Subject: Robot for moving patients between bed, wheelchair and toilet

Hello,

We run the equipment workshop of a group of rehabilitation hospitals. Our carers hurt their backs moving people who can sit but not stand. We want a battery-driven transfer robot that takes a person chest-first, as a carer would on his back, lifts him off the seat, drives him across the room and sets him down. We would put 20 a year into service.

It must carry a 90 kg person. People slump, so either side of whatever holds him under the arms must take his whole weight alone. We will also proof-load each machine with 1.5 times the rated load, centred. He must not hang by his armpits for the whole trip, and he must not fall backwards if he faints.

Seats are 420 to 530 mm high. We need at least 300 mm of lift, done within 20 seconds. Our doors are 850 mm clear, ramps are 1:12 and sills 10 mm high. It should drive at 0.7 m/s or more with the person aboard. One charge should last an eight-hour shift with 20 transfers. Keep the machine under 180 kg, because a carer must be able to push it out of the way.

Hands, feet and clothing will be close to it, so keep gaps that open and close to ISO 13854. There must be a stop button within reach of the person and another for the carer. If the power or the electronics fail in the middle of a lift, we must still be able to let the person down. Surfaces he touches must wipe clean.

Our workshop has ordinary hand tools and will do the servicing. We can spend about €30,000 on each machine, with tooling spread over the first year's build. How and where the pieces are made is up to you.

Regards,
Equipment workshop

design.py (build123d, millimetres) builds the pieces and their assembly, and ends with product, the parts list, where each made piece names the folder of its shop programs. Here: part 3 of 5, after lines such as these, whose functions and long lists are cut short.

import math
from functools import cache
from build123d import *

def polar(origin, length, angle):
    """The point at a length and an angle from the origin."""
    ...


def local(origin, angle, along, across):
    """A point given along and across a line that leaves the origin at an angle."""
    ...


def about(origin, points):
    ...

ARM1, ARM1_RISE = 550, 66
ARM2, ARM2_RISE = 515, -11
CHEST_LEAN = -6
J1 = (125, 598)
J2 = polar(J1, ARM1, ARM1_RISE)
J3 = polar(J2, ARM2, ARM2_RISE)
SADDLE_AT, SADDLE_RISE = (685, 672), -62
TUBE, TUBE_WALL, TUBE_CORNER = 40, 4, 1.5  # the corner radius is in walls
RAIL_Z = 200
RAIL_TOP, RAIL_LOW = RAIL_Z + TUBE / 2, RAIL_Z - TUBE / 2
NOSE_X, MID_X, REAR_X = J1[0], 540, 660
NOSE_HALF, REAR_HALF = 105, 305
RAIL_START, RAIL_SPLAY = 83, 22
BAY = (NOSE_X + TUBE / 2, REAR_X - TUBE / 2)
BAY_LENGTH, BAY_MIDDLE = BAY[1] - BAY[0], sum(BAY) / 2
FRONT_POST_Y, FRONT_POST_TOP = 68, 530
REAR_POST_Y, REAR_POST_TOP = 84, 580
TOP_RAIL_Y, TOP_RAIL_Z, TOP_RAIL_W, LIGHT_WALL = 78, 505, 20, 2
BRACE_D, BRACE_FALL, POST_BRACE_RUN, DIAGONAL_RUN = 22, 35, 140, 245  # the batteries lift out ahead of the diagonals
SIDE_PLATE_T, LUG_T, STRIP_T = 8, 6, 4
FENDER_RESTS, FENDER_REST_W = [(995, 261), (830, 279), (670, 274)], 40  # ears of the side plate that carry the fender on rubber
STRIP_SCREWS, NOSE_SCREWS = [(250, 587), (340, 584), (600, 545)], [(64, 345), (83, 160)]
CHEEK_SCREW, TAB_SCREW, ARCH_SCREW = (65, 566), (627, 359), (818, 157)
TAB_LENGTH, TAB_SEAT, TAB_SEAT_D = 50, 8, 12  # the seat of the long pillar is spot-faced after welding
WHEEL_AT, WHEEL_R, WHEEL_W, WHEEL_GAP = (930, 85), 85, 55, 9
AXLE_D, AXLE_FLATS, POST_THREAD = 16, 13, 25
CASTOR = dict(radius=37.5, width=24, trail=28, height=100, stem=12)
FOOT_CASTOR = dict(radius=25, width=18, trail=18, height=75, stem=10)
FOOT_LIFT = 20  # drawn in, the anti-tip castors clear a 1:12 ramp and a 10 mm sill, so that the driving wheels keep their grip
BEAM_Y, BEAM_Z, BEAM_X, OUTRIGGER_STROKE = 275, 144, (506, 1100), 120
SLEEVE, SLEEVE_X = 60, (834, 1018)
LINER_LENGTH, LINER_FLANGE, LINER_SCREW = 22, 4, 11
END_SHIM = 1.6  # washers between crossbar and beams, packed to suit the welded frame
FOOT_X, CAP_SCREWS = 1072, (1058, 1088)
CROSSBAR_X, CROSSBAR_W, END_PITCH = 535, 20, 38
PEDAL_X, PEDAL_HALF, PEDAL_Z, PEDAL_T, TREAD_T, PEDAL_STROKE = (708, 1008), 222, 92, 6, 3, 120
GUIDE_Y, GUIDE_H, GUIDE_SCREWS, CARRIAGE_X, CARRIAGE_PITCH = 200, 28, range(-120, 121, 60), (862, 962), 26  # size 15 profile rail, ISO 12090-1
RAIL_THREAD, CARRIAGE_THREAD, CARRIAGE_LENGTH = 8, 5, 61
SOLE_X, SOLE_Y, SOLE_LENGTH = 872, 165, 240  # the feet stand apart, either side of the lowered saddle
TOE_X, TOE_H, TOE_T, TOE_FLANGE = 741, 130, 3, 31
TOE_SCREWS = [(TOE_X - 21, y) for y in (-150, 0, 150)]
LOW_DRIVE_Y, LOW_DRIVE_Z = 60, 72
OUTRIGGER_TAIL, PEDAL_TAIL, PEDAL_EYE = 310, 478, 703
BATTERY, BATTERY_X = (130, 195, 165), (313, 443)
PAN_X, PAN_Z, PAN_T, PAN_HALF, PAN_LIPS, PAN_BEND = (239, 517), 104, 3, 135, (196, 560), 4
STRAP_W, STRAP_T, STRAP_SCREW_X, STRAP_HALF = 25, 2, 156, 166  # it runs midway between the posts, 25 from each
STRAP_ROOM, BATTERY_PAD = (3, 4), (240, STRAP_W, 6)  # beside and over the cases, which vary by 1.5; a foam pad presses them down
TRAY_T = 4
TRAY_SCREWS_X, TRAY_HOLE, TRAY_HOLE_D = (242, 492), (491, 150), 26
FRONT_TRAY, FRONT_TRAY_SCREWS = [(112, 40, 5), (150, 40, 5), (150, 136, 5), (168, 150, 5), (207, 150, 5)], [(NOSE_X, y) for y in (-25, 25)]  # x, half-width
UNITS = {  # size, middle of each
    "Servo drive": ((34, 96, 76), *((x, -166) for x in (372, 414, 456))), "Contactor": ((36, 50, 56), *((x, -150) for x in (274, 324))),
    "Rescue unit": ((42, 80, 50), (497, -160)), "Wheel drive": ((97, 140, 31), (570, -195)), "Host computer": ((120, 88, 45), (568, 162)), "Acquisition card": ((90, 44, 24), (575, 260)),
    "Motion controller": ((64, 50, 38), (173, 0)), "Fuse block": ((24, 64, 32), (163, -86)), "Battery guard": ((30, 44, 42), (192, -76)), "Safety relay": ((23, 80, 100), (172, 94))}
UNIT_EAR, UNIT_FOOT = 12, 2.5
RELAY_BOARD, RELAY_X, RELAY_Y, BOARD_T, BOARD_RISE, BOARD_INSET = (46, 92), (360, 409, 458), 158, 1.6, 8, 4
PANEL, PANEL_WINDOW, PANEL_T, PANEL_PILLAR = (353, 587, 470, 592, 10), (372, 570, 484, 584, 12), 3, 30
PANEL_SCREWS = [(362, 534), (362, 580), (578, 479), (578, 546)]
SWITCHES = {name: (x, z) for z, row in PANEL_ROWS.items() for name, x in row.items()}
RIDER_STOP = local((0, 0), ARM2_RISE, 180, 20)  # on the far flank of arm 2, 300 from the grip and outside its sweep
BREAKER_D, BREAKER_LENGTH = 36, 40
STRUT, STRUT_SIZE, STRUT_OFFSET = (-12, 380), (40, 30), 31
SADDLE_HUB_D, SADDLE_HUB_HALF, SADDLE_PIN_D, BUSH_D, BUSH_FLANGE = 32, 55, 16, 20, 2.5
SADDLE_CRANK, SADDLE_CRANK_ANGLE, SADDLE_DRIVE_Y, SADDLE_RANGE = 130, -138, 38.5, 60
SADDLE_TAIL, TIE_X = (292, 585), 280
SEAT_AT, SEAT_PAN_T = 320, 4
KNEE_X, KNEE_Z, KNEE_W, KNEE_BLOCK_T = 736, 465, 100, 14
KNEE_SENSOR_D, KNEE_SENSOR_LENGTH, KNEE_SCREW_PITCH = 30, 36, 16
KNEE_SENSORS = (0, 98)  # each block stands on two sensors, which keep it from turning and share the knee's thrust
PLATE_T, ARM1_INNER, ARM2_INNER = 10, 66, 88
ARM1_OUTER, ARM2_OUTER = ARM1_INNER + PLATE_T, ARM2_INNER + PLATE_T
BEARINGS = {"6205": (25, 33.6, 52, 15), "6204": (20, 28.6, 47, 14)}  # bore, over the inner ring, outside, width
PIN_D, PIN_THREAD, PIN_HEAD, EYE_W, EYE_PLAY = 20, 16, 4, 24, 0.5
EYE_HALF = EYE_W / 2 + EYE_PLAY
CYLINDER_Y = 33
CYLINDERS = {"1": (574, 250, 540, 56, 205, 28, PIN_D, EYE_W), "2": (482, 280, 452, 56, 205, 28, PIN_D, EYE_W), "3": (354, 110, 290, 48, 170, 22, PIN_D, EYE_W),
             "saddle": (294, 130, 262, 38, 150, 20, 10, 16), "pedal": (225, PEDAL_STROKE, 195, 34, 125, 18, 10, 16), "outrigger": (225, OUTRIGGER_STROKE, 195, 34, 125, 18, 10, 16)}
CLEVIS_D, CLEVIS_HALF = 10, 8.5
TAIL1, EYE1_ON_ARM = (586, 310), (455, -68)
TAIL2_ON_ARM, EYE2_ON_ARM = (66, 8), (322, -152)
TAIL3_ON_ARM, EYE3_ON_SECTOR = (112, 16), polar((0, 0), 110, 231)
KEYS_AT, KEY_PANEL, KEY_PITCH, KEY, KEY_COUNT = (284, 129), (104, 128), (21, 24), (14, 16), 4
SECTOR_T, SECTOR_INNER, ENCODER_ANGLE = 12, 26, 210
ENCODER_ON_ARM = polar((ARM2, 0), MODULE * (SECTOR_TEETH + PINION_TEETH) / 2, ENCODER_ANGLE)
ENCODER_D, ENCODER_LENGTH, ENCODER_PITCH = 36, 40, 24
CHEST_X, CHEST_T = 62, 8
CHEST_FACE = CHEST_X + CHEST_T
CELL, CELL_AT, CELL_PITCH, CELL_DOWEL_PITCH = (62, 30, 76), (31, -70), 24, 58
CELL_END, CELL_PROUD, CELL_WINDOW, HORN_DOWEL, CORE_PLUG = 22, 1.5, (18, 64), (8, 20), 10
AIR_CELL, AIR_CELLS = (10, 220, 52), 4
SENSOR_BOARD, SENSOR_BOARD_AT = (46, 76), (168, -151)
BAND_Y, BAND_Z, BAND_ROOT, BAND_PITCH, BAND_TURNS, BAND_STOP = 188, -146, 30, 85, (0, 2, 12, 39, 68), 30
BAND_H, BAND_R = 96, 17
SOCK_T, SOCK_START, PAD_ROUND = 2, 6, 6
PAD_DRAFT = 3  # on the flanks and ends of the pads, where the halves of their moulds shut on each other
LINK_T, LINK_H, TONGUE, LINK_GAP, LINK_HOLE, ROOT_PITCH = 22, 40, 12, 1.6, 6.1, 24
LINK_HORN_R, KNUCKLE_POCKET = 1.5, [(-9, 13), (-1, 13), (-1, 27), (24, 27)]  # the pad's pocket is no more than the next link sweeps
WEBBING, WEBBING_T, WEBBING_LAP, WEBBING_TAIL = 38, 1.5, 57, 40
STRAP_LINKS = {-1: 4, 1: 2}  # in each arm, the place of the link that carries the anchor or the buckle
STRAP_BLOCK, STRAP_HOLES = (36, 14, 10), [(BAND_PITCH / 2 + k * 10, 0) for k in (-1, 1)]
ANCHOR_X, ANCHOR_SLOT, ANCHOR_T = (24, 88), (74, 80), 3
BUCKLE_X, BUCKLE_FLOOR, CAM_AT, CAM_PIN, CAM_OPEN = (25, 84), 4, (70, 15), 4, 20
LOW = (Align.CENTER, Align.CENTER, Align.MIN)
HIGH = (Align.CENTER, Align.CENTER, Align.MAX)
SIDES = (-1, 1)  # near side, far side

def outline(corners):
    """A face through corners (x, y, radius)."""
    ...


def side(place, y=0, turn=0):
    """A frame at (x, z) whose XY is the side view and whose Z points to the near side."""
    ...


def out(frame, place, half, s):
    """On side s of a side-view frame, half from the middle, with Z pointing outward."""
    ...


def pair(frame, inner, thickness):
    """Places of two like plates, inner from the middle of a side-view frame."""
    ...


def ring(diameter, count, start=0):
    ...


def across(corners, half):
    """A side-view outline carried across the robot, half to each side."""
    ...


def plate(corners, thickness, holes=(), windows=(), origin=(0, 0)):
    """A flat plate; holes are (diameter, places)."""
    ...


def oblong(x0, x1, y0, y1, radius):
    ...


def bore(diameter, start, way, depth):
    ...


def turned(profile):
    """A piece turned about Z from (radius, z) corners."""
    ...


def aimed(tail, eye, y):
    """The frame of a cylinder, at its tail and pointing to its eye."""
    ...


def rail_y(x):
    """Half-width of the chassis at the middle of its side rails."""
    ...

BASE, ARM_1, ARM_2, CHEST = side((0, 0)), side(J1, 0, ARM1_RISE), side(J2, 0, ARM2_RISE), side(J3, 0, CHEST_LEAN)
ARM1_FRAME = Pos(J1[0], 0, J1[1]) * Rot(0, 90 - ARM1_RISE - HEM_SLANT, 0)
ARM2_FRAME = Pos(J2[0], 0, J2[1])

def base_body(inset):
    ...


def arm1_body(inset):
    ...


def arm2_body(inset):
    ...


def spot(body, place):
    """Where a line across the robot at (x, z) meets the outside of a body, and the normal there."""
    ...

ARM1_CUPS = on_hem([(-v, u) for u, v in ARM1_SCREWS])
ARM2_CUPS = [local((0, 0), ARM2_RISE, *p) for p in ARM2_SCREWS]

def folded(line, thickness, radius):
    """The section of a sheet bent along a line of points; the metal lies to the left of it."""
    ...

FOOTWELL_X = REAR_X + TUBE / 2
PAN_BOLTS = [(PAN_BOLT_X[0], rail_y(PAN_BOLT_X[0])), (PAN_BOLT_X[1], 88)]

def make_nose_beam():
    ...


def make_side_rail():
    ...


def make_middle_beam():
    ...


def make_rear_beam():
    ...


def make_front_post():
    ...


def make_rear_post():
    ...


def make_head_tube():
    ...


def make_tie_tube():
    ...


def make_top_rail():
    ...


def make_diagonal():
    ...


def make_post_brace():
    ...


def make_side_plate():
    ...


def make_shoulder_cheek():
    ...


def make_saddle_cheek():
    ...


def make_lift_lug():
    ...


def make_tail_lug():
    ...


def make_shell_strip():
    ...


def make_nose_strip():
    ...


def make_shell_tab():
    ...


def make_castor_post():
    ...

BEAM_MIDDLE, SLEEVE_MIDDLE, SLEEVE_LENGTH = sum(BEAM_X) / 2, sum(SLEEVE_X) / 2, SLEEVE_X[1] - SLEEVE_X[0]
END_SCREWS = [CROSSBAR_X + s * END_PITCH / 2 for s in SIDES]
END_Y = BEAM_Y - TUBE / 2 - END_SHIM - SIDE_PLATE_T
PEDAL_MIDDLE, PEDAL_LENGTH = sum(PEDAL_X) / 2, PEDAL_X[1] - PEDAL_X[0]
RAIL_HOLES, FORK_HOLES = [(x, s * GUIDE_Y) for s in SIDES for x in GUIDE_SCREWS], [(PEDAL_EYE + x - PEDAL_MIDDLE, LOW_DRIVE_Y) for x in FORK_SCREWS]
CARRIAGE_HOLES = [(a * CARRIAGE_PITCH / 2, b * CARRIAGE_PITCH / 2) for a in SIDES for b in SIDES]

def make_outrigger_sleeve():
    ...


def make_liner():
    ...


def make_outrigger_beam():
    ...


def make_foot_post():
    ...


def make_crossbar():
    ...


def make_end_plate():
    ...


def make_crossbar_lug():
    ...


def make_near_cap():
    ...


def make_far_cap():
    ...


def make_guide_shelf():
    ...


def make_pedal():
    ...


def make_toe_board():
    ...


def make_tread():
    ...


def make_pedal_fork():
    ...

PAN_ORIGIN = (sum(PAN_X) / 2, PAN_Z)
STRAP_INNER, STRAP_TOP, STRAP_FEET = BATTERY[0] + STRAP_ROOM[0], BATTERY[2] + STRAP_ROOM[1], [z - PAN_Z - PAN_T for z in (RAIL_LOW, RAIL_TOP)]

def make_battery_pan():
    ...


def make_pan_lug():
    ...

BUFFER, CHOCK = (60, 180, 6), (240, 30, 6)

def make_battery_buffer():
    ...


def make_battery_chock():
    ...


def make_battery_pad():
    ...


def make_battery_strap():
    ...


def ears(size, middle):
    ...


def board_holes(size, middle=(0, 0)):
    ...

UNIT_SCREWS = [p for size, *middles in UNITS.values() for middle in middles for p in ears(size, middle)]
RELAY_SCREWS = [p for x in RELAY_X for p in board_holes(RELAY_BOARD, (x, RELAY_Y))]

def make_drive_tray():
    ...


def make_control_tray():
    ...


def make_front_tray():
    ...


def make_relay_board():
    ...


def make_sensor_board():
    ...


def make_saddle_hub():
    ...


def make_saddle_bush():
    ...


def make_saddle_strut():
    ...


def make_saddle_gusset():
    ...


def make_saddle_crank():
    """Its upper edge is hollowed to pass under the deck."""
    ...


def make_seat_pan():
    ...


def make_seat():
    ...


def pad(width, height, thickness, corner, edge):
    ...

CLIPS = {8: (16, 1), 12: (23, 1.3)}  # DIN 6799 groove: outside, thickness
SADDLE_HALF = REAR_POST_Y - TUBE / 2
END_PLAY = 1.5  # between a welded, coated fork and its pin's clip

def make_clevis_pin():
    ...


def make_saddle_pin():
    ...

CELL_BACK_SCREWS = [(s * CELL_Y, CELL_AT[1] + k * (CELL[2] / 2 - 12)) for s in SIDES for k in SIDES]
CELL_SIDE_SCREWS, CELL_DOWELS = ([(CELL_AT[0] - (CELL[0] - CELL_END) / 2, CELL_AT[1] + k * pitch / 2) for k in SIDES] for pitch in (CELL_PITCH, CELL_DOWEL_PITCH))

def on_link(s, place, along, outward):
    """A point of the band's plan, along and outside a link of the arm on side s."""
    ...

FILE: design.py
def make_band_strap():
    seat, t = LINK_T / 2 + STRAP_BLOCK[2], WEBBING_T
    over, anchor = BAND_R + SOCK_T + t + 0.2, lambda *place: on_link(-1, STRAP_LINKS[-1], *place)
    bends = [on_link(1, k, BAND_PITCH + over * math.tan(math.radians((*BAND_TURNS, 90)[k + 1] - BAND_TURNS[k]) / 2), over) for k in range(len(BAND_TURNS) - 1, STRAP_LINKS[1], -1)]
    start = Vector(anchor(ANCHOR_X[1] + 0.2, seat + ANCHOR_T))
    bar = lambda wrap: [(*anchor(x, y), r) for x, y, r in oblong(ANCHOR_SLOT[1] - wrap, ANCHOR_X[1] + wrap, seat - wrap, seat + ANCHOR_T + wrap, wrap)]
    with BuildPart() as part:
        with BuildSketch():
            add(folded([start, *bends, *(on_link(1, STRAP_LINKS[1], x, seat + BUCKLE_FLOOR + t) for x in (BUCKLE_X[1] + 5, BUCKLE_X[0] - WEBBING_TAIL))], t, 2 * t))
            add(folded([start, start + (Vector(bends[0]) - start).normalized() * WEBBING_LAP], 2 * t, 0))  # box-stitched lap
            add(outline(bar(t)))  # the loop round the anchor's bar
            add(outline(bar(0)), mode=Mode.SUBTRACT)
        extrude(amount=WEBBING / 2, both=True)
    return part.part


def make_buckle_frame():
    half, (x, z) = WEBBING / 2 + 1, CAM_AT
    with BuildPart() as part:
        add(across([(BUCKLE_X[0], 0), (BUCKLE_X[1], 0), (BUCKLE_X[1], z + 8, 6), (x - 8, z + 8, 6), (x - 14, BUCKLE_FLOOR), (BUCKLE_X[0], BUCKLE_FLOOR)], half + 3))
        add(across(oblong(0, BAND_PITCH, BUCKLE_FLOOR, 2 * z, 0), half), mode=Mode.SUBTRACT)
        add(bore(CAM_PIN, (x, -half, z), (0, 1, 0), 2 * half))
        with Locations(*((*p, BUCKLE_FLOOR) for p in STRAP_HOLES)):
            CounterSinkHole(2.75, 5.6, counter_sink_angle=90)
    return part.part


def make_buckle_cam():
    bite = BUCKLE_FLOOR + WEBBING_T - 0.3 - CAM_AT[1]
    teeth = [(-7.5, bite + 1.6), (-6, bite + 2), (-5.5, bite + 0.2), (-4, bite + 1.5), (-3.5, bite)]
    with BuildPart() as part:
        add(across([*teeth, (5, -4, 3), (8, 2.5, 3), (26, 3.5, 1), (26, 6, 1), (-7, 6, 5)], WEBBING / 2 + 0.8))
        add(bore(CAM_PIN + 0.1, (0, -WEBBING, 0), (0, 1, 0), 2 * WEBBING), mode=Mode.SUBTRACT)
    return part.part


def band_pad_body(root):
    end, lean = BAND_ROOT if root else BAND_PITCH, math.tan(math.radians(PAD_DRAFT))
    with BuildPart() as part:
        with BuildSketch():
            SlotCenterPoint((0, 0), (end, 0), 2 * BAND_R)
        extrude(amount=BAND_H / 2, taper=PAD_DRAFT)
        fillet(part.faces().sort_by(Axis.Z)[-1].edges(), PAD_ROUND)
        split(bisect_by=Plane((0.2 if root else 11, 0, 0), z_dir=(1, 0, -lean)))
        if not root:
            Cone(BAND_R + 0.5, BAND_R + 0.5 + lean * BAND_H / 2, BAND_H / 2, align=LOW, mode=Mode.SUBTRACT)
    return part.part


def band_pad(root):
    """The upper or lower half of the padding on a link."""
    end = BAND_ROOT if root else BAND_PITCH
    with BuildPart() as part:
        add(band_pad_body(root))
        with BuildSketch():
            Rectangle(4 * end, LINK_T + 1)
        extrude(amount=LINK_H / 2, taper=1.2, mode=Mode.SUBTRACT)
        with BuildSketch():
            add(outline([(end + x, s * y) for s in SIDES for x, y in KNUCKLE_POCKET[::-s]]))
        extrude(amount=LINK_H / 2 + 1, taper=1.2, mode=Mode.SUBTRACT)
        with Locations((end, 0)):
            Cone(7, 6.3, LINK_H / 2 + 12, align=LOW, mode=Mode.SUBTRACT)
    return part.part


def make_band_pad():
    return band_pad(False)


def make_strap_pad():
    with BuildPart() as part:
        add(band_pad(False))
        with BuildSketch():
            with Locations((BAND_PITCH / 2, 0)):
                Rectangle(STRAP_BLOCK[0] + 2, 3 * BAND_R)
        extrude(amount=STRAP_BLOCK[1] / 2 + 0.5, taper=3, mode=Mode.SUBTRACT)
    return part.part


def make_root_pad():
    return band_pad(True)


def make_sock(place, pierced=False):
    """What lies on one link of the far arm, the root being place -1; turned over, it lies on the near arm. The strap's block pierces it."""
    root, tip = place < 0, place == len(BAND_TURNS) - 1
    end, turns = BAND_ROOT if root else BAND_PITCH, (0, 0, *BAND_TURNS)[place + 1:]
    with BuildPart() as part:
        for grow, mode in ((SOCK_T, Mode.ADD), (0, Mode.SUBTRACT)):
            with BuildPart(mode=mode) as form:
                with BuildSketch():
                    SlotCenterPoint((0, 0), (end if tip else 2 * end, 0), 2 * (BAND_R + grow))
                extrude(amount=BAND_H / 2 + grow, both=True)
                fillet(form.faces().filter_by(Axis.Z).edges(), PAD_ROUND + grow)
        split(bisect_by=Plane((SOCK_START * root, 0, 0), z_dir=polar((0, 0), 1, (turns[1] - turns[0]) / 2)))
        if not tip:
            split(bisect_by=Plane((end, 0, 0), z_dir=polar((0, 0), -1, (turns[1] - turns[2]) / 2)))
        if pierced:
            with Locations((BAND_PITCH / 2, BAND_R)):
                Box(STRAP_BLOCK[0] + 1, 3 * SOCK_T, STRAP_BLOCK[1] + 1, mode=Mode.SUBTRACT)
    return part.part


# ---- Bought parts
HEADS = {"ISO7380": {3: 5.7, 4: 7.6, 5: 9.5, 6: 10.5, 8: 14}, "ISO4762": {3: 5.5, 4: 7, 5: 8.5, 6: 10, 8: 13}, "TAPPING": {2.9: 5.5, 4.2: 8}}
KEYS = {2.9: 2, 3: 2, 4: 2.5, 4.2: 2.5, 5: 3, 6: 4, 8: 5}


def make_screw(standard):
    kind, sizes = standard.split()
    d, length = map(float, sizes.lstrip("M").split("x"))
    r, head = d / 2, HEADS.get(kind, {}).get(d, 0) / 2
    top = {"ISO7380": [(r, 0), (head, 0), (head, 0.08 * d), (0.85 * head, 0.28 * d), (0.42 * head, 0.55 * d)], "ISO4762": [(r, 0), (head, 0), (head, d)],
           "TAPPING": [(r, 0), (head, 0), (head, 0.48 * d), (0.65 * head, 0.83 * d)], "ISO10642": [(r, -0.62 * d), (1.12 * d, 0)], "ISO4026": [(r, 0)]}[kind]
    with BuildPart() as part:
        add(turned([(0, -length), (r - 0.4, -length), (r, 0.4 - length), *top, (0, top[-1][1])]))
        with BuildSketch(Plane.XY.offset(top[-1][1])):
            RegularPolygon(KEYS[d] / 2, 6, major_radius=False)
        extrude(amount=-0.35 * d, mode=Mode.SUBTRACT)
    return part.part


def make_nut(thread, flats, height):
    with BuildPart() as part:
        with BuildSketch():
            RegularPolygon(flats / 2, 6, major_radius=False)
            Circle(thread / 2, mode=Mode.SUBTRACT)
        extrude(amount=height)
    return part.part


def make_clip(groove):
    with BuildPart() as part:
        with BuildSketch():
            Circle(CLIPS[groove][0] / 2)
            Circle(groove / 2, mode=Mode.SUBTRACT)
            Rectangle(20, 0.82 * groove, align=(Align.MIN, Align.CENTER), mode=Mode.SUBTRACT)
        extrude(amount=CLIPS[groove][1])
    return part.part


def make_ring(inside, outside, width):
    return turned(oblong(inside / 2, outside / 2, 0, width, 0))


def make_inner_ring(bearing):
    inside, over, _, width = BEARINGS[bearing]
    return make_ring(inside, over, width)


def make_outer_ring(bearing):
    _, over, outside, width = BEARINGS[bearing]
    return make_ring(over + 0.4, outside, width)


def make_pillar(thread, length, stud):
    with BuildPart() as part:
        with BuildSketch():
            RegularPolygon(thread - 0.25, 6, major_radius=False)
        extrude(amount=length)
        Cylinder(thread / 2, stud, align=HIGH)
        add(bore(thread, (0, 0, length), (0, 0, -1), 6), mode=Mode.SUBTRACT)
    return part.part


PISTON, GLAND, PLUG = 14, 14, 14


def plug(kind, beyond=0):
    """The mouth of a cylinder's keyed plug, or a point beyond it."""
    along, offset = 1.4 * CYLINDERS[kind][6] + 2 - PLUG - beyond, CYLINDERS[kind][3] + 6
    if kind == "saddle":
        along = CYLINDERS[kind][4] + PLUG + beyond
    return (along, 0, offset) if kind in ("pedal", "outrigger") else (along, offset, 0)


def make_cylinder_case(kind):
    """Tail eye, gear housing, barrel, folded motor and plug; the eye's pin lies along Z."""
    _, stroke, end, barrel, motor_end, rod, eye, eye_width = CYLINDERS[kind]
    servo, start, offset = eye == PIN_D, 1.4 * eye + 2, barrel + 6
    section = Plane((start, 0, 0), x_dir=(0, 0, 1) if kind in ("pedal", "outrigger") else (0, 1, 0), z_dir=(1, 0, 0))
    with BuildPart() as part:
        with BuildSketch():
            SlotCenterPoint((start / 2, 0), (0, 0), 2 * eye)
            Circle(eye / 2 + 0.02, mode=Mode.SUBTRACT)
        extrude(amount=eye_width / 2, both=True)
        with BuildSketch(section):
            with Locations((offset / 2, 0)):
                RectangleRounded(barrel + offset, barrel, 6)
        extrude(amount=0.7 * barrel)
        for y, length in ((0, end), (offset, motor_end)):
            with BuildSketch(section):
                with Locations((y, 0)):
                    RectangleRounded(barrel, barrel, 8) if servo else Circle(barrel / 2 - 0.5)
            extrude(amount=length - start)
        add(bore(16, plug(kind), Vector(plug(kind)) - Vector(plug(kind, 1)), PLUG))
        add([bore(rod + 8.2, (end - GLAND, 0, 0), (-1, 0, 0), stroke + PISTON), bore(rod + 0.1, (end, 0, 0), (-1, 0, 0), GLAND)], mode=Mode.SUBTRACT)
    return part.part


def make_cylinder_rod(kind):
    closed, stroke, end, _, _, rod, eye, eye_width = CYLINDERS[kind]
    length = closed - end + GLAND + stroke
    with BuildPart() as part:
        with BuildSketch():
            Circle(0.9 * eye + 1)
            Rectangle(eye + 6, 0.6 * rod, align=(Align.MAX, Align.CENTER))
            Circle(eye / 2 + 0.02, mode=Mode.SUBTRACT)
        extrude(amount=eye_width / 2, both=True)
        add([bore(rod, (-length, 0, 0), (1, 0, 0), length - eye - 5), bore(rod + 8, (-length, 0, 0), (-1, 0, 0), PISTON)])
    return part.part


WHEEL_FACE, RIM_R, WHEEL_SCREW_PCD = WHEEL_GAP + WHEEL_W - 2, 65, 115
SIPES, SIPE = 40, (8, 2.5, 14)  # cross grooves in each shoulder of the tyre


def make_wheel_stator():
    with BuildPart() as part:
        with BuildSketch():
            Circle(AXLE_D / 2)
            Rectangle(AXLE_FLATS, AXLE_D, mode=Mode.INTERSECT)
        extrude(amount=-19)
        add(turned([(0, 0), (13, 0), (13, 20), (55, 20), (55, 52), (0, 52)]))
    return part.part


def make_wheel_rotor():
    with BuildPart() as part:
        add(turned([(13.05, WHEEL_GAP + 2), (RIM_R, WHEEL_GAP + 2), (RIM_R, WHEEL_FACE), (0, WHEEL_FACE), (0, 52.1), (55.5, 52.1), (55.5, 19.9), (13.05, 19.9)]))
        add([bore(4, (x, y, WHEEL_FACE), (0, 0, -1), 9) for x, y in ring(WHEEL_SCREW_PCD, 6, 30)], mode=Mode.SUBTRACT)
    return part.part


def make_tyre():
    middle = WHEEL_GAP + WHEEL_W / 2
    grooves = [p for z in (middle - 9, middle + 9) for p in ((WHEEL_R, z - 1.5), (WHEEL_R - 2, z - 1), (WHEEL_R - 2, z + 1), (WHEEL_R, z + 1.5))]
    with BuildPart() as part:
        add(turned([(RIM_R, WHEEL_GAP), (WHEEL_R, WHEEL_GAP, 15), *grooves, (WHEEL_R, WHEEL_GAP + WHEEL_W, 15), (RIM_R, WHEEL_GAP + WHEEL_W)]))
        with Locations(*((0, 0, middle + s * (WHEEL_W - SIPE[2]) / 2) for s in SIDES)), PolarLocations(WHEEL_R, SIPES):
            Box(*SIPE, mode=Mode.SUBTRACT)
    return part.part


def make_wheel_disc():
    return turned([(0, WHEEL_FACE), (51, WHEEL_FACE), (48, WHEEL_FACE + 2.5), (0, WHEEL_FACE + 2.5)])


def make_castor_stem(radius, width, trail, height, stem):
    return turned([(0, 20), (stem / 2, 20), (stem / 2, 0), (stem + 4, 0), (stem + 6, -6), (4, -6), (4, -12.2), (7, -12.2), (7, -14), (0, -14)])


def make_castor_fork(radius, width, trail, height, stem):
    axle = (-trail, radius - height)
    with BuildPart() as part:
        add(across([(stem, -8), (-stem - 2, -8), (axle[0] - 8, axle[1] + 6, 6), (axle[0] - 6, axle[1] - 8, 6), (axle[0] + 8, axle[1] - 6, 6)], width / 2 + 3.5))
        Box(200, width + 1, 200, mode=Mode.SUBTRACT)
        add(turned(oblong(4.05, stem + 7, -12.1, -6.1, 0)))
        add(bore(8, (axle[0], -width / 2 - 6, axle[1]), (0, 1, 0), width + 12))
    return part.part


def make_castor_wheel(radius, width, trail, height, stem):
    return turned([(4.05, -width / 2), (radius, -width / 2, 6), (radius, width / 2, 6), (4.05, width / 2)])


def make_guide_rail():
    half = [(7.5, 0), (7.5, -5), (5.5, -7), (5.5, -9), (7.5, -11), (7.5, -15)]
    with BuildPart() as part:
        with BuildSketch(Plane.YZ):
            add(outline(half + [(-y, z) for y, z in half[::-1]]))
        extrude(amount=PEDAL_LENGTH / 2, both=True)
        add([bore(5, (x, 0, 0), (0, 0, -1), RAIL_THREAD) for x in GUIDE_SCREWS], mode=Mode.SUBTRACT)
    return part.part

def make_guide_carriage():
    half = [(17, -GUIDE_H), (17, -4), (7.55, -4), (7.55, -5.02), (5.55, -7.02), (5.55, -8.98), (7.55, -10.98), (7.55, -15.05)]
    with BuildPart() as part:
        with BuildSketch(Plane.YZ):
            add(outline(half + [(-y, z) for y, z in half[::-1]]))
        extrude(amount=CARRIAGE_LENGTH / 2, both=True)
        add([bore(4, (x, y, -GUIDE_H), (0, 0, 1), CARRIAGE_THREAD) for x, y in CARRIAGE_HOLES], mode=Mode.SUBTRACT)
    return part.part


TERMINAL, TERMINAL_FUSE, TERMINAL_CAP = (40, 45, 8), 20, 8


def make_battery():
    with BuildPart() as part:
        Box(*BATTERY, align=LOW)
        fillet(part.edges(), 3)
        with Locations(*((TERMINAL[0], s * TERMINAL[1], BATTERY[2]) for s in SIDES)):
            Cylinder(7, TERMINAL[2], align=LOW)
            Cylinder(3, TERMINAL[2], align=LOW, mode=Mode.SUBTRACT)
    return part.part


def make_terminal_cover(height):
    """An M6 terminal bolt in an insulating hood that covers the post."""
    return turned([(0, -6.5), (3, -6.5), (3, 0), (7.5, 0), (7.5, 1 - TERMINAL[2]), (10, 1 - TERMINAL[2]), (10, height, 3), (0, height)])


def make_unit(size):
    """A cased electrical unit with two ears and a row of sockets on top."""
    with BuildPart() as part:
        Box(size[0], size[1], size[2] - 8, align=LOW)
        fillet(part.edges().filter_by(Axis.Z), 3)
        Box(size[0], size[1] + 2 * UNIT_EAR, UNIT_FOOT, align=LOW)
        Box(14, size[1] - 12, size[2], align=LOW)
        with Locations(*ears(size, (0, 0))):
            Hole(1.7)
    return part.part


def make_fender_buffer():
    half = SIDE_PLATE_T / 2
    with BuildPart() as part:
        with BuildSketch(Plane.YZ):
            add(outline([(-half - 2, -10), (-half, -10), (-half, 0), (half, 0), (half, -10), (half + 2, -10), (half + 2, 6, 5), (-half - 2, 6, 5)]))
        extrude(amount=FENDER_REST_W / 2 - 5, both=True)
    return part.part


def make_cable_bush():
    r, barb = TRAY_HOLE_D / 2, -TRAY_T - 0.05
    with BuildPart() as part:
        add(turned([(r - 1.4, 1.5), (r + 2, 1.5), (r + 2, 0), (r - 0.1, 0), (r - 0.1, barb), (r + 0.4, barb), (r - 0.5, barb - 3), (r - 1.4, barb - 3)]))
        with Locations((r, 0)):
            Box(8, 4, 20, mode=Mode.SUBTRACT)
    return part.part


def make_stop_button():
    return turned([(0, -34), (10, -34), (10, -14), (11, -14), (11, 0), (15, 0), (15, 6), (9, 6), (9, 12), (19, 12), (19, 22, 7), (0, 24)])


def make_breaker():
    return turned([(0, -BREAKER_LENGTH), (BREAKER_D / 2, -BREAKER_LENGTH, 2), (BREAKER_D / 2, -2), (14, -2), (14, 0), (11, 0), (11, 12), (5, 12), (5, 18), (9, 20), (9, 26, 2), (0, 26)])


def make_rescue_switch():
    with BuildPart() as part:
        add(turned([(0, -34), (10, -34), (10, -14), (11, -14), (11, 0), (15, 0), (14, 8), (0, 8)]))
        Box(24, 6, 22, align=LOW)
    return part.part


SHORT_BODY = [(0, -28), (10, -28), (10, -14), (11, -14), (11, 0), (14, 0)]


def make_rescue_button():
    return turned([*SHORT_BODY, (14, 10), (11, 10), (11, 2), (10, 2), (10, 5), (0, 5)])


def make_reset_button():
    return turned([*SHORT_BODY, (13, 4), (10, 4), (10, 5), (0, 5)])


def make_battery_gauge():
    with BuildPart() as part:
        add(turned([*SHORT_BODY, (14, 8, 2), (0, 8)]))
        with Locations((0, 0, 8)), GridLocations(3.5, 0, 5, 1):
            Box(2.5, 8, 1, mode=Mode.SUBTRACT)
    return part.part


def make_charge_socket():
    return turned([(0, -26), (10, -26), (10, -14), (11, -14), (11, 0), (14, 0), (13, 3), (8, 3), (8, -10), (0, -10)])


def make_knee_sensor():
    with BuildPart() as part:
        Cylinder(KNEE_SENSOR_D / 2, KNEE_SENSOR_LENGTH, align=LOW)
        add([bore(8, (0, 0, 0), (0, 0, 1), 13), *(bore(5, (s * KNEE_SCREW_PITCH / 2, 0, KNEE_SENSOR_LENGTH), (0, 0, -1), 10) for s in SIDES)], mode=Mode.SUBTRACT)
    return part.part


def make_underarm_sensor():
    with BuildPart() as part:
        Box(CELL[0], CELL[2], CELL[1] - 2 * CELL_PROUD)
        with Locations(((CELL_END - CELL[0]) / 2, 0)):
            Box(CELL_END, CELL[2], CELL[1])
        with BuildSketch():
            with Locations((CELL_END + 2 + (CELL_WINDOW[0] - CELL[0]) / 2, 0)):
                RectangleRounded(*CELL_WINDOW, 6)
        extrude(amount=CELL[1], both=True, mode=Mode.SUBTRACT)
        with Locations(*about(CELL_AT, CELL_SIDE_SCREWS)):
            Hole(4)
        with Locations(*about(CELL_AT, CELL_DOWELS)):
            Hole(HORN_DOWEL[0] / 2 + 0.015)
        add([bore(8, (CELL[0] / 2, v - CELL_AT[1], 0), (-1, 0, 0), 16) for _, v in CELL_BACK_SCREWS[:2]], mode=Mode.SUBTRACT)
    return part.part


def make_peg(diameter, length):
    r = diameter / 2
    return turned([(0, 0), (r, 0), (r, length - 0.8), (r - 0.5, length), (0, length)])


def make_encoder():
    with BuildPart() as part:
        Cylinder(ENCODER_D / 2, ENCODER_LENGTH, align=HIGH)
        add([bore(6.1, (0, 0, -ENCODER_LENGTH), (0, 0, 1), 10), bore(12.2, (0, 0, 9.9 - ENCODER_LENGTH), (0, 0, 1), 4.2),
             *(bore(4, (0, s * ENCODER_PITCH / 2, 0), (0, 0, -1), 8) for s in SIDES)], mode=Mode.SUBTRACT)
    return part.part


def make_encoder_shaft():
    return turned([(0, -20), (2.99, -20), (2.99, 10), (6, 10), (6, 14), (0, 14)])


def make_air_cell():
    return pad(AIR_CELL[1], AIR_CELL[2], AIR_CELL[0], 14, 8)


def make_sole_sensor():
    return plate([(-SOLE_LENGTH / 2, -46, 40), (SOLE_LENGTH / 2, -32, 28), (SOLE_LENGTH / 2, 32, 28), (-SOLE_LENGTH / 2, 46, 40)], 1)


# ISO 4762 screws are class 12.9, the other machine screws 10.9. Every metal thread without a nylon-insert nut takes medium thread-locker.
SCREWS = {
    "Pan bolt": "ISO4762 M6x55", "Strap screw": "ISO7380 M4x12", "Tray screw": "ISO7380 M4x10", "Unit screw": "ISO7380 M3x6", "Board screw": "ISO7380 M3x6",
    "Liner screw": "ISO7380 M4x8", "End bolt": "ISO4762 M6x60", "Cap screw": "ISO7380 M4x20", "Carriage screw": "ISO4762 M4x12", "Pedal screw": "ISO10642 M5x12", "Fork screw": "ISO10642 M5x16",
    "Footwell screw": "ISO7380 M4x8", "Collar screw": "ISO4762 M4x50", "Knee bolt": "ISO4762 M8x50", "Knee screw": "ISO7380 M5x20", "Wheel screw": "ISO7380 M4x8",
    "Hub screw": "ISO7380 M6x25", "Rung screw": "ISO7380 M8x25", "Shelf screw": "ISO7380 M6x25", "Encoder screw": "ISO7380 M4x16", "Pinion set screw": "ISO4026 M4x8",
    "Key leg screw": "TAPPING 4.2x25", "Key lid screw": "TAPPING 2.9x16", "Chest plate screw": "ISO10642 M6x20", "Sensor screw": "ISO7380 M8x20",
    "Band root screw": "ISO7380 M5x16", "Band bolt": "ISO4762 M6x50", "Anchor screw": "ISO7380 M5x25", "Buckle screw": "ISO10642 M5x25", "Toe board screw": "ISO7380 M5x8",
    "Housing screw": "TAPPING 4.2x19", "Shell screw": "ISO7380 M4x10", "Flange screw": "ISO10642 M4x12", "Knuckle screw": "ISO7380 M4x12", "Guard screw": "TAPPING 4.2x25", "Panel screw": "ISO7380 M4x8"}
LOCK_NUTS = {4: (4, 7, 5), 6: (6, 10, 7)}  # thread, across flats, height
COUNT = {}


def copies(name, piece, places):
    COUNT[name] = len(places)
    return [place * piece for place in places]


def screws(name, places):
    return copies(name, make_screw(SCREWS[name]), places)


def n(name, first=1, last=None):
    """The names of a piece's copies."""
    return [f"{name}-{k}" for k in range(first, (last or COUNT.get(name, 1)) + 1)]


def every(*names):
    return [copy for name in names for copy in (n(name) if not name[-1].isdigit() or "-" not in name else [name])]


def on(s, name, first=1, last=None):
    """Of copies that are listed near side first, those on side s."""
    both = n(name, first, last)
    return both[:len(both) // 2] if s < 0 else both[len(both) // 2:]


def xyz(frame, *place):
    return [round(v, 3) for v in (frame * Pos(*place or (0, 0, 0))).position]


def way(frame, *direction):
    return [round(v, 5) for v in (frame * Pos(*direction)).position - frame.position]


def down_brace(start, run):
    return polar(start, run / math.cos(math.radians(BRACE_FALL)), -BRACE_FALL)


def fixing(body, place, half, s):
    """The foot of a screw cup, turned so that its mouth lies in the shell."""
    normal = spot(body, place)[1]
    return out(side(place, 0, math.degrees(math.atan2(normal.Z, normal.X))), (0, 0), half, s)


def on_skin(place, s, lift, body=base_body):
    """A frame on a shell, with Z pointing out of it."""
    at, normal = (Vector(v.X, -s * v.Y, v.Z) for v in spot(body(0), place))
    return Location(Plane(at + normal * lift, z_dir=normal))


def on_deck(x, y, lift):
    """A frame on the deck, with Z pointing out of it."""
    at, normal = max(base_body(0).shell().find_intersection_points(Axis((x, -abs(y), 0), (0, 0, 1))), key=lambda hit: hit[0].Z)
    normal = Vector(normal.X, math.copysign(normal.Y, y), normal.Z)
    return Location(Plane((x, y, at.Z + lift), x_dir=(normal.Z, 0, -normal.X), z_dir=normal))


def thread(d, start, end, male=False, pitch=None):
    return {"male": male, "d": d, "pitch": pitch or {3: 0.5, 4: 0.7, 5: 0.8, 6: 1, 8: 1.25, 10: 1.5, 12: 1.75}[d], "from": start, "to": end}


if __name__ == "__main__":
    FLIP, ACROSS, UPRIGHT = Rot(180, 0, 0), Rot(0, 0, 90), Rot(0, -90, 0)
    SADDLE = side(SADDLE_AT, 0, SADDLE_RISE)
    KEYPAD = ARM_2 * Pos(*KEYS_AT) * Rot(-90, 0, 0)
    FACE = CHEST * Pos(CHEST_X, 0) * Rot(0, 90, 0)
    SENSORS = FACE * Pos(*SENSOR_BOARD_AT) * Rot(0, 180, 0)
    MESH = ARM_2 * Pos(*ENCODER_ON_ARM) * Rot(0, 0, ENCODER_ANGLE - 180)
    PINION = MESH * Pos(0, 0, SECTOR_INNER)
    SEAT_TOP = STRUT_OFFSET + STRUT_SIZE[1] / 2
    TRAY_Z = RAIL_TOP + TRAY_T
    STRAP = Pos(PAN_ORIGIN[0], 0, PAN_Z + PAN_T)
    ENDS = {  # tail, eye, y, side of the motor
        "1": (TAIL1, local(J1, ARM1_RISE, *EYE1_ON_ARM), -CYLINDER_Y, 180), "2": (local(J1, ARM1_RISE, *TAIL2_ON_ARM), local(J2, ARM2_RISE, *EYE2_ON_ARM), CYLINDER_Y, 0),
        "3": (local(J2, ARM2_RISE, *TAIL3_ON_ARM), local(J3, CHEST_LEAN, *EYE3_ON_SECTOR), 0, 0), "saddle": (SADDLE_TAIL, polar(SADDLE_AT, SADDLE_CRANK, SADDLE_CRANK_ANGLE), SADDLE_DRIVE_Y, 180),
        "pedal": ((PEDAL_TAIL, LOW_DRIVE_Z), (PEDAL_EYE, LOW_DRIVE_Z), LOW_DRIVE_Y, 180), "outrigger": ((OUTRIGGER_TAIL, LOW_DRIVE_Z), (CROSSBAR_X, LOW_DRIVE_Z), -LOW_DRIVE_Y, 180)}
    CASE = {k: aimed(tail, eye, y) * Rot(motor, 0, 0) for k, (tail, eye, y, motor) in ENDS.items()}
    ROD = {k: CASE[k] * Pos(math.dist(*ENDS[k][:2]), 0) for k in ENDS}
    CLEVIS = [side(end, ENDS[k][2]) for k in ("saddle", "pedal", "outrigger") for end in ENDS[k][:2]]
    CLEVIS_HEADS = (-1, 1, -1, -1, -1, -1)
    WHEELS = [out(BASE, WHEEL_AT, REAR_HALF + SIDE_PLATE_T, s) for s in SIDES]
    NOSE = Pos(NOSE_X, 0, CASTOR["height"])
    FEET = [Pos(FOOT_X, s * BEAM_Y, FOOT_CASTOR["height"] + FOOT_LIFT) for s in SIDES]
    AXLE = lambda castor: side((-castor["trail"], castor["radius"] - castor["height"]))
    SLEEVES = [out(BASE, (SLEEVE_MIDDLE, BEAM_Z), -BEAM_Y, -s) for s in SIDES]
    KNEES = [Pos(FOOTWELL_X, s * REAR_POST_Y, KNEE_Z) * Location(Plane.YZ) for s in SIDES]
    KNEE_FEET = [at * Pos(0, z) for at in KNEES for z in KNEE_SENSORS]
    HUBS = [(0, 0), (ARM1, 0)]
    ARM2_PINS = [EYE2_ON_ARM, TAIL3_ON_ARM]
    HUB_COLLARS, HUB_CAPS = ([out(fork, place, ARM2_OUTER, s) for fork, place in ((BASE, J1), (ARM_2, (0, 0)), (ARM_2, (ARM2, 0)))] for s in SIDES)
    LIFT = side(TAIL1, -CYLINDER_Y)
    ROOTS = [CHEST * Pos(CHEST_FACE, BAND_Z, -s * BAND_Y) * Rot(-90, 0, 0) for s in SIDES]
    BAND_PLAN = CHEST * Pos(CHEST_FACE, BAND_Z) * Rot(-90, 0, 0)
    BAND = [(s, i, len(BAND_TURNS) * (s > 0) + i + 1) for s in SIDES for i in range(len(BAND_TURNS))]  # side, place in the arm, number of the knuckle
    LINKS = [BAND_PLAN * Pos(*on_link(s, i, 0, 0)) * Rot(0, 0, -s * BAND_TURNS[i]) for s, i, _ in BAND]
    SOCKS = [(near * FLIP, far) for near, far in zip(LINKS, LINKS[len(BAND_TURNS):])]
    LINK_KINDS = ["Strap link" if i == STRAP_LINKS[s] else "Band tip" if k == len(BAND) else "Band link" for s, i, k in BAND]
    PAD_KINDS, PADS = zip(*(("Strap pad" if kind == "Strap link" else "Band pad", at * half) for kind, at in zip(LINK_KINDS, LINKS) for half in (Location(), FLIP)))
    of_kind = lambda name, piece, kinds, places: copies(name, piece, [at for kind, at in zip(kinds, places) if kind == name])
    BLOCKS = [LINKS[k - 1] * Pos(0, s * LINK_T / 2) * Rot(-90 * s, 0, 0) for s, i, k in BAND if i == STRAP_LINKS[s]]
    ANCHOR, BUCKLE = (at * Pos(0, 0, STRAP_BLOCK[2]) for at in BLOCKS)
    CAM = BUCKLE * Pos(CAM_AT[0], 0, CAM_AT[1])
    STRIP_Y, NOSE_Y, TAB_Y = TOP_RAIL_Y + TOP_RAIL_W / 2, FRONT_POST_Y - TUBE / 2, REAR_POST_Y + TUBE / 2
    FIXINGS = [  # shell, place, half-width of what it is screwed to, pillar, cup
        *(("base", p, STRIP_Y + STRIP_T, pillar, "Screw cup") for p, pillar in zip(STRIP_SCREWS, (30, 30, 27))), ("base", ARCH_SCREW, REAR_HALF + SIDE_PLATE_T, 48, "Screw cup"),
        ("base", CHEEK_SCREW, ARM2_OUTER, 0, "Slanted cup"), *(("base", p, NOSE_Y, pillar, "Steep cup") for p, pillar in zip(NOSE_SCREWS, (30, 16))),
        ("base", TAB_SCREW, TAB_Y + TAB_SEAT, 90, "Steep cup"), *(("arm 1", p, ARM1_OUTER, 26, "Screw cup") for p in ARM1_CUPS),
        ("arm 2", ARM2_CUPS[0], ARM2_OUTER, 8, "Screw cup"), ("arm 2", ARM2_CUPS[1], ARM2_OUTER, 16, "Slanted cup")]
    SKINS = {"base": (Location(), base_body(0)), "arm 1": (ARM1_FRAME, arm1_body(0)), "arm 2": (ARM2_FRAME, arm2_body(0))}
    FIXED = [(shell, s, pillar, cup, SKINS[shell][0] * fixing(SKINS[shell][1], place, half + pillar, s)) for shell, place, half, pillar, cup in FIXINGS for s in SIDES]
    PILLARS = sorted({f[2] for f in FIXED} - {0})
    PANEL_Y = STRIP_Y + STRIP_T + PANEL_PILLAR
    PANEL_FEET = [out(BASE, p, PANEL_Y, 1) for p in PANEL_SCREWS]
    ON_PANEL = {name: out(BASE, p, PANEL_Y + PANEL_T, 1) for name, p in SWITCHES.items() if name != "Breaker"}
    BREAKER = out(BASE, SWITCHES["Breaker"], PANEL_Y, 1)
    ON_ARM = ARM2_FRAME * on_skin(RIDER_STOP, 1, 0.2, arm2_body)
    cups = lambda kind, piece: copies(kind, piece, [f[4] for f in FIXED if f[3] == kind])
    pillars = lambda length, *more: copies(f"Pillar {length} mm", make_pillar(4, length, 6), [at * Pos(0, 0, -length) for at in (*(f[4] for f in FIXED if f[2] == length), *more)])
    units = lambda name: copies(name, make_unit(UNITS[name][0]), [Pos(*p, TRAY_Z) for p in UNITS[name][1:]])

    assembly = Compound(children=[
        Pos(NOSE_X, 0, RAIL_Z) * ACROSS * make_nose_beam(),  # Nose beam
        *copies("Side rail", make_side_rail(), [Pos(BAY_MIDDLE, s * rail_y(BAY_MIDDLE), RAIL_Z) * Rot(0, 0, s * RAIL_SPLAY) * Rot(90 - 90 * s, 0, 0) for s in SIDES]),  # Side rail
        Pos(MID_X, 0, RAIL_Z) * ACROSS * make_middle_beam(),  # Middle beam
        Pos(REAR_X, 0, RAIL_Z) * ACROSS * make_rear_beam(),  # Rear beam
        *copies("Front post", make_front_post(), [Pos(NOSE_X, s * FRONT_POST_Y, (RAIL_TOP + FRONT_POST_TOP) / 2) * UPRIGHT for s in SIDES]),  # Front post
        *copies("Rear post", make_rear_post(), [Pos(REAR_X, s * REAR_POST_Y, (RAIL_TOP + REAR_POST_TOP) / 2) * UPRIGHT for s in SIDES]),  # Rear post
        Pos(NOSE_X, 0, TOP_RAIL_Z) * ACROSS * make_head_tube(),  # Head tube
        Pos(TIE_X, 0, TOP_RAIL_Z) * ACROSS * make_tie_tube(),  # Tie tube
        *copies("Top rail", make_top_rail(), [Pos(BAY_MIDDLE, s * TOP_RAIL_Y, TOP_RAIL_Z) for s in SIDES]),  # Top rail
        *copies("Diagonal", make_diagonal(), [side(down_brace((BAY[1] - DIAGONAL_RUN, TOP_RAIL_Z - TUBE / 2), DIAGONAL_RUN / 2), s * TOP_RAIL_Y, -BRACE_FALL) for s in SIDES]),  # Diagonal
        *copies("Post brace", make_post_brace(), [Pos(REAR_X, 0) * Rot(0, 0, 90 * s) * side(down_brace((TAB_Y + POST_BRACE_RUN, RAIL_TOP), -POST_BRACE_RUN / 2), 0, -BRACE_FALL) for s in SIDES]),  # Post brace
        *copies("Side plate", make_side_plate(), pair(side(WHEEL_AT), REAR_HALF, SIDE_PLATE_T)),  # Side plate
        *copies("Shoulder cheek", make_shoulder_cheek(), pair(side(J1), ARM2_INNER, PLATE_T)),  # Shoulder cheek
        *copies("Fender buffer", make_fender_buffer(), [Pos(x, s * (REAR_HALF + SIDE_PLATE_T / 2), z) for s in SIDES for x, z in FENDER_RESTS]),  # Fender buffer
        *copies("Saddle cheek", make_saddle_cheek(), pair(side(SADDLE_AT), SADDLE_HALF - LUG_T, LUG_T)),  # Saddle cheek
        *copies("Lift lug", make_lift_lug(), pair(LIFT, EYE_HALF, LUG_T)),  # Lift lug
        *copies("Tail lug", make_tail_lug(), pair(CLEVIS[0], CLEVIS_HALF, LUG_T)),  # Tail lug
        *copies("Shell strip", make_shell_strip(), pair(side(STRIP_SCREWS[0]), STRIP_Y, STRIP_T)),  # Shell strip
        *copies("Nose strip", make_nose_strip(), pair(side(NOSE_SCREWS[0]), NOSE_Y - STRIP_T, STRIP_T)),  # Nose strip
        *copies("Shell tab", make_shell_tab(), [out(BASE, TAB_SCREW, TAB_Y, s) for s in SIDES]),  # Shell tab
        NOSE * make_castor_post(),  # Castor post
        *copies("Outrigger sleeve", make_outrigger_sleeve(), SLEEVES),  # Outrigger sleeve
        Pos(CARRIAGE_X[0], 0, PEDAL_Z - GUIDE_H - SIDE_PLATE_T) * make_guide_shelf(),  # Guide shelf

        *copies("Wheel stator", make_wheel_stator(), WHEELS),  # Wheel stator
        *copies("Wheel rotor", make_wheel_rotor(), WHEELS),  # Wheel rotor
        *copies("Tyre", make_tyre(), WHEELS),  # Tyre
        *copies("Wheel disc", make_wheel_disc(), WHEELS),  # Wheel disc
        *screws("Wheel screw", [at * Pos(x, y, WHEEL_FACE) for at in WHEELS for x, y in ring(WHEEL_SCREW_PCD, 6, 30)]),  # Wheel screw
        *copies("Axle nut", make_nut(AXLE_D, 24, 8), [at * Pos(0, 0, -SIDE_PLATE_T) * FLIP for at in WHEELS]),  # Axle nut
        NOSE * make_castor_stem(**CASTOR),  # Castor stem
        NOSE * make_castor_fork(**CASTOR),  # Castor fork
        NOSE * AXLE(CASTOR) * make_castor_wheel(**CASTOR),  # Castor wheel

        *copies("Liner", make_liner(), [at * Location(Plane((k * SLEEVE_LENGTH / 2, 0, 0), x_dir=(0, -k, 0), z_dir=(-k, 0, 0))) for at in SLEEVES for k in SIDES]),  # Liner
        *screws("Liner screw", [at * Pos(k * (SLEEVE_LENGTH / 2 - LINER_SCREW), 0, SLEEVE / 2) for at in SLEEVES for k in SIDES]),  # Liner screw
        *copies("Outrigger beam", make_outrigger_beam(), [Pos(BEAM_MIDDLE, s * BEAM_Y, BEAM_Z) * Rot(90 + 90 * s, 0, 0) for s in SIDES]),  # Outrigger beam
        *copies("Foot post", make_foot_post(), FEET),  # Foot post
        *copies("Foot stem", make_castor_stem(**FOOT_CASTOR), FEET),  # Foot stem
        *copies("Foot fork", make_castor_fork(**FOOT_CASTOR), FEET),  # Foot fork
        *copies("Foot wheel", make_castor_wheel(**FOOT_CASTOR), [at * AXLE(FOOT_CASTOR) for at in FEET]),  # Foot wheel
        Pos(FOOT_X, -BEAM_Y, BEAM_Z) * make_near_cap(),  # Near cap
        Pos(FOOT_X, BEAM_Y, BEAM_Z) * make_far_cap(),  # Far cap
        *screws("Cap screw", [out(BASE, (x, BEAM_Z), TUBE / 2 + 12 - BEAM_Y, -s) for s in SIDES for x in CAP_SCREWS]),  # Cap screw
        Pos(CROSSBAR_X, 0, BEAM_Z) * ACROSS * make_crossbar(),  # Crossbar
        *copies("End plate", make_end_plate(), pair(side((CROSSBAR_X, BEAM_Z)), END_Y, SIDE_PLATE_T)),  # End plate
        *copies("Crossbar lug", make_crossbar_lug(), pair(CLEVIS[5] * Rot(0, 0, -90), CLEVIS_HALF, LUG_T)),  # Crossbar lug
        *screws("End bolt", [out(BASE, (x, BEAM_Z), BEAM_Y + TUBE / 2, s) for s in SIDES for x in END_SCREWS]),  # End bolt
        *copies("End shim", make_ring(6.4, 12, END_SHIM), [out(BASE, (x, BEAM_Z), END_Y + SIDE_PLATE_T, s) for s in SIDES for x in END_SCREWS]),  # End shim
        *copies("End nut", make_nut(*LOCK_NUTS[6]), [out(BASE, (x, BEAM_Z), -END_Y, -s) for s in SIDES for x in END_SCREWS]),  # End nut

        Pos(PEDAL_MIDDLE, 0, PEDAL_Z) * make_pedal(),  # Pedal
        Pos(PEDAL_MIDDLE, 0, PEDAL_Z + PEDAL_T) * make_tread(),  # Tread
        *copies("Sole sensor", make_sole_sensor(), [Pos(SOLE_X, s * SOLE_Y, PEDAL_Z + PEDAL_T + TREAD_T) for s in SIDES]),  # Sole sensor
        Pos(TOE_X, 0, PEDAL_Z + PEDAL_T) * make_toe_board(),  # Toe board
        *screws("Toe board screw", [Pos(*p, PEDAL_Z + PEDAL_T + TOE_T) for p in TOE_SCREWS]),  # Toe board screw
        Pos(PEDAL_EYE, LOW_DRIVE_Y, LOW_DRIVE_Z) * make_pedal_fork(),  # Pedal fork
        *copies("Guide rail", make_guide_rail(), [Pos(PEDAL_MIDDLE, s * GUIDE_Y, PEDAL_Z) for s in SIDES]),  # Guide rail
        *copies("Guide carriage", make_guide_carriage(), [Pos(x, s * GUIDE_Y, PEDAL_Z) for s in SIDES for x in CARRIAGE_X]),  # Guide carriage
        *screws("Pedal screw", [Pos(PEDAL_MIDDLE + x, y, PEDAL_Z + PEDAL_T) for x, y in RAIL_HOLES]),  # Pedal screw
        *screws("Fork screw", [Pos(PEDAL_MIDDLE + x, y, PEDAL_Z + PEDAL_T) for x, y in FORK_HOLES]),  # Fork screw
        *screws("Carriage screw", [Pos(x + a, s * GUIDE_Y + b, PEDAL_Z - GUIDE_H - SIDE_PLATE_T) * FLIP for s in SIDES for x in CARRIAGE_X for a, b in CARRIAGE_HOLES]),  # Carriage screw

        Pos(PAN_ORIGIN[0], 0, PAN_Z) * make_battery_pan(),  # Battery pan
        *copies("Pan lug", make_pan_lug(), [at for k in (2, 4) for at in pair(CLEVIS[k] * Rot(0, 0, -90), CLEVIS_HALF, LUG_T)]),  # Pan lug
        *copies("Battery", make_battery(), BATTERIES := [Pos(x, 0, PAN_Z + PAN_T) * Rot(0, 0, turn) for x, turn in zip(BATTERY_X, (0, 180))]),  # Battery
        *copies("Terminal fuse", make_terminal_cover(TERMINAL_FUSE), PLUS := [at * Pos(TERMINAL[0], -TERMINAL[1], BATTERY[2] + TERMINAL[2]) for at in BATTERIES]),  # Terminal fuse
        *copies("Terminal cap", make_terminal_cover(TERMINAL_CAP), MINUS := [at * Pos(TERMINAL[0], TERMINAL[1], BATTERY[2] + TERMINAL[2]) for at in BATTERIES]),  # Terminal cap
        STRAP * Pos(0, 0, STRAP_TOP - BATTERY_PAD[2]) * make_battery_pad(),  # Battery pad
        *copies("Battery buffer", make_battery_buffer(), [Pos(PAN_ORIGIN[0] + s * BATTERY[0], 0, PAN_Z + 38) * Rot(0, 90 * s, 0) for s in SIDES]),  # Battery buffer
        *copies("Battery chock", make_battery_chock(), [Pos(PAN_ORIGIN[0], s * (BATTERY[1] + CHOCK[1]) / 2, PAN_Z + PAN_T) for s in SIDES]),  # Battery chock
        STRAP * make_battery_strap(),  # Battery strap
        *screws("Strap screw", [STRAP * Pos(s * STRAP_SCREW_X, 0, z + STRAP_T) for s, z in zip(SIDES, STRAP_FEET)]),  # Strap screw
        STRAP * Pos(-STRAP_SCREW_X, 0, STRAP_FEET[0] - PAN_T) * FLIP * make_nut(*LOCK_NUTS[4]),  # Strap nut
        *screws("Pan bolt", [Pos(x, s * y, RAIL_LOW - PAN_T) * FLIP for s in SIDES for x, y in PAN_BOLTS]),  # Pan bolt
        *copies("Pan nut", make_nut(*LOCK_NUTS[6]), [Pos(x, s * y, RAIL_TOP) for s in SIDES for x, y in PAN_BOLTS]),  # Pan nut
        Pos(BAY_MIDDLE, 0, RAIL_TOP) * make_drive_tray(),  # Drive tray
        Pos(BAY_MIDDLE, 0, RAIL_TOP) * make_control_tray(),  # Control tray
        Pos(*TRAY_HOLE, TRAY_Z) * make_cable_bush(),  # Cable bush
        Pos(NOSE_X, 0, RAIL_TOP) * make_front_tray(),  # Front tray
        *screws("Tray screw", [*(Pos(x, s * rail_y(x), TRAY_Z) for s in SIDES for x in TRAY_SCREWS_X), *(Pos(*p, TRAY_Z) for p in FRONT_TRAY_SCREWS)]),  # Tray screw
        *units("Servo drive"),  # Servo drive
        *units("Wheel drive"),  # Wheel drive
        *units("Contactor"),  # Contactor
        *units("Safety relay"),  # Safety relay
        *units("Battery guard"),  # Battery guard
        *units("Rescue unit"),  # Rescue unit
        *units("Fuse block"),  # Fuse block
        *units("Host computer"),  # Host computer
        *units("Acquisition card"),  # Acquisition card
        *units("Motion controller"),  # Motion controller
        *screws("Unit screw", [Pos(x, y, TRAY_Z + UNIT_FOOT) for x, y in UNIT_SCREWS]),  # Unit screw
        *copies("Relay board", make_relay_board(), [Pos(x, RELAY_Y, TRAY_Z + BOARD_RISE) for x in RELAY_X]),  # Relay board
        SENSORS * Pos(0, 0, BOARD_RISE) * make_sensor_board(),  # Sensor board
        *copies("Board pillar", make_pillar(3, BOARD_RISE, 3), BOARD_FEET := [*(Pos(x, y, TRAY_Z) for x, y in RELAY_SCREWS), *(SENSORS * Pos(*p) for p in board_holes(SENSOR_BOARD))]),  # Board pillar
        *screws("Board screw", [at * Pos(0, 0, BOARD_RISE + BOARD_T) for at in BOARD_FEET]),  # Board screw

        SADDLE * Pos(0, 0, -SADDLE_HUB_HALF) * make_saddle_hub(),  # Saddle hub

        *copies("Saddle bush", make_saddle_bush(), [out(SADDLE, (0, 0), SADDLE_HUB_HALF, s) for s in SIDES]),  # Saddle bush
        SADDLE * Pos(sum(STRUT) / 2, STRUT_OFFSET) * make_saddle_strut(),  # Saddle strut
        *copies("Saddle gusset", make_saddle_gusset(), pair(SADDLE, STRUT_SIZE[0] / 2, 4)),  # Saddle gusset
        *copies("Saddle crank", make_saddle_crank(), pair(side(SADDLE_AT, SADDLE_DRIVE_Y, SADDLE_CRANK_ANGLE), CLEVIS_HALF, LUG_T)),  # Saddle crank
        SADDLE * Pos(SEAT_AT, SEAT_TOP) * Rot(-90, 0, 0) * make_seat_pan(),  # Seat pan
        SADDLE * Pos(SEAT_AT, SEAT_TOP + SEAT_PAN_T) * FLIP * make_seat(),  # Seat
        out(BASE, SADDLE_AT, SADDLE_HALF, -1) * make_saddle_pin(),  # Saddle pin
        out(BASE, SADDLE_AT, SADDLE_HALF + END_PLAY + 0.05, 1) * ACROSS * make_clip(12),  # Saddle clip
        CASE["saddle"] * make_cylinder_case("saddle"),  # Saddle actuator
        ROD["saddle"] * make_cylinder_rod("saddle"),  # Saddle rod
        CASE["pedal"] * make_cylinder_case("pedal"),  # Pedal actuator
        ROD["pedal"] * make_cylinder_rod("pedal"),  # Pedal rod
        CASE["outrigger"] * make_cylinder_case("outrigger"),  # Outrigger actuator
        ROD["outrigger"] * make_cylinder_rod("outrigger"),  # Outrigger rod
        *copies("Clevis pin", make_clevis_pin(), [out(at, (0, 0), CLEVIS_HALF + LUG_T, s) for at, s in zip(CLEVIS, CLEVIS_HEADS)]),  # Clevis pin
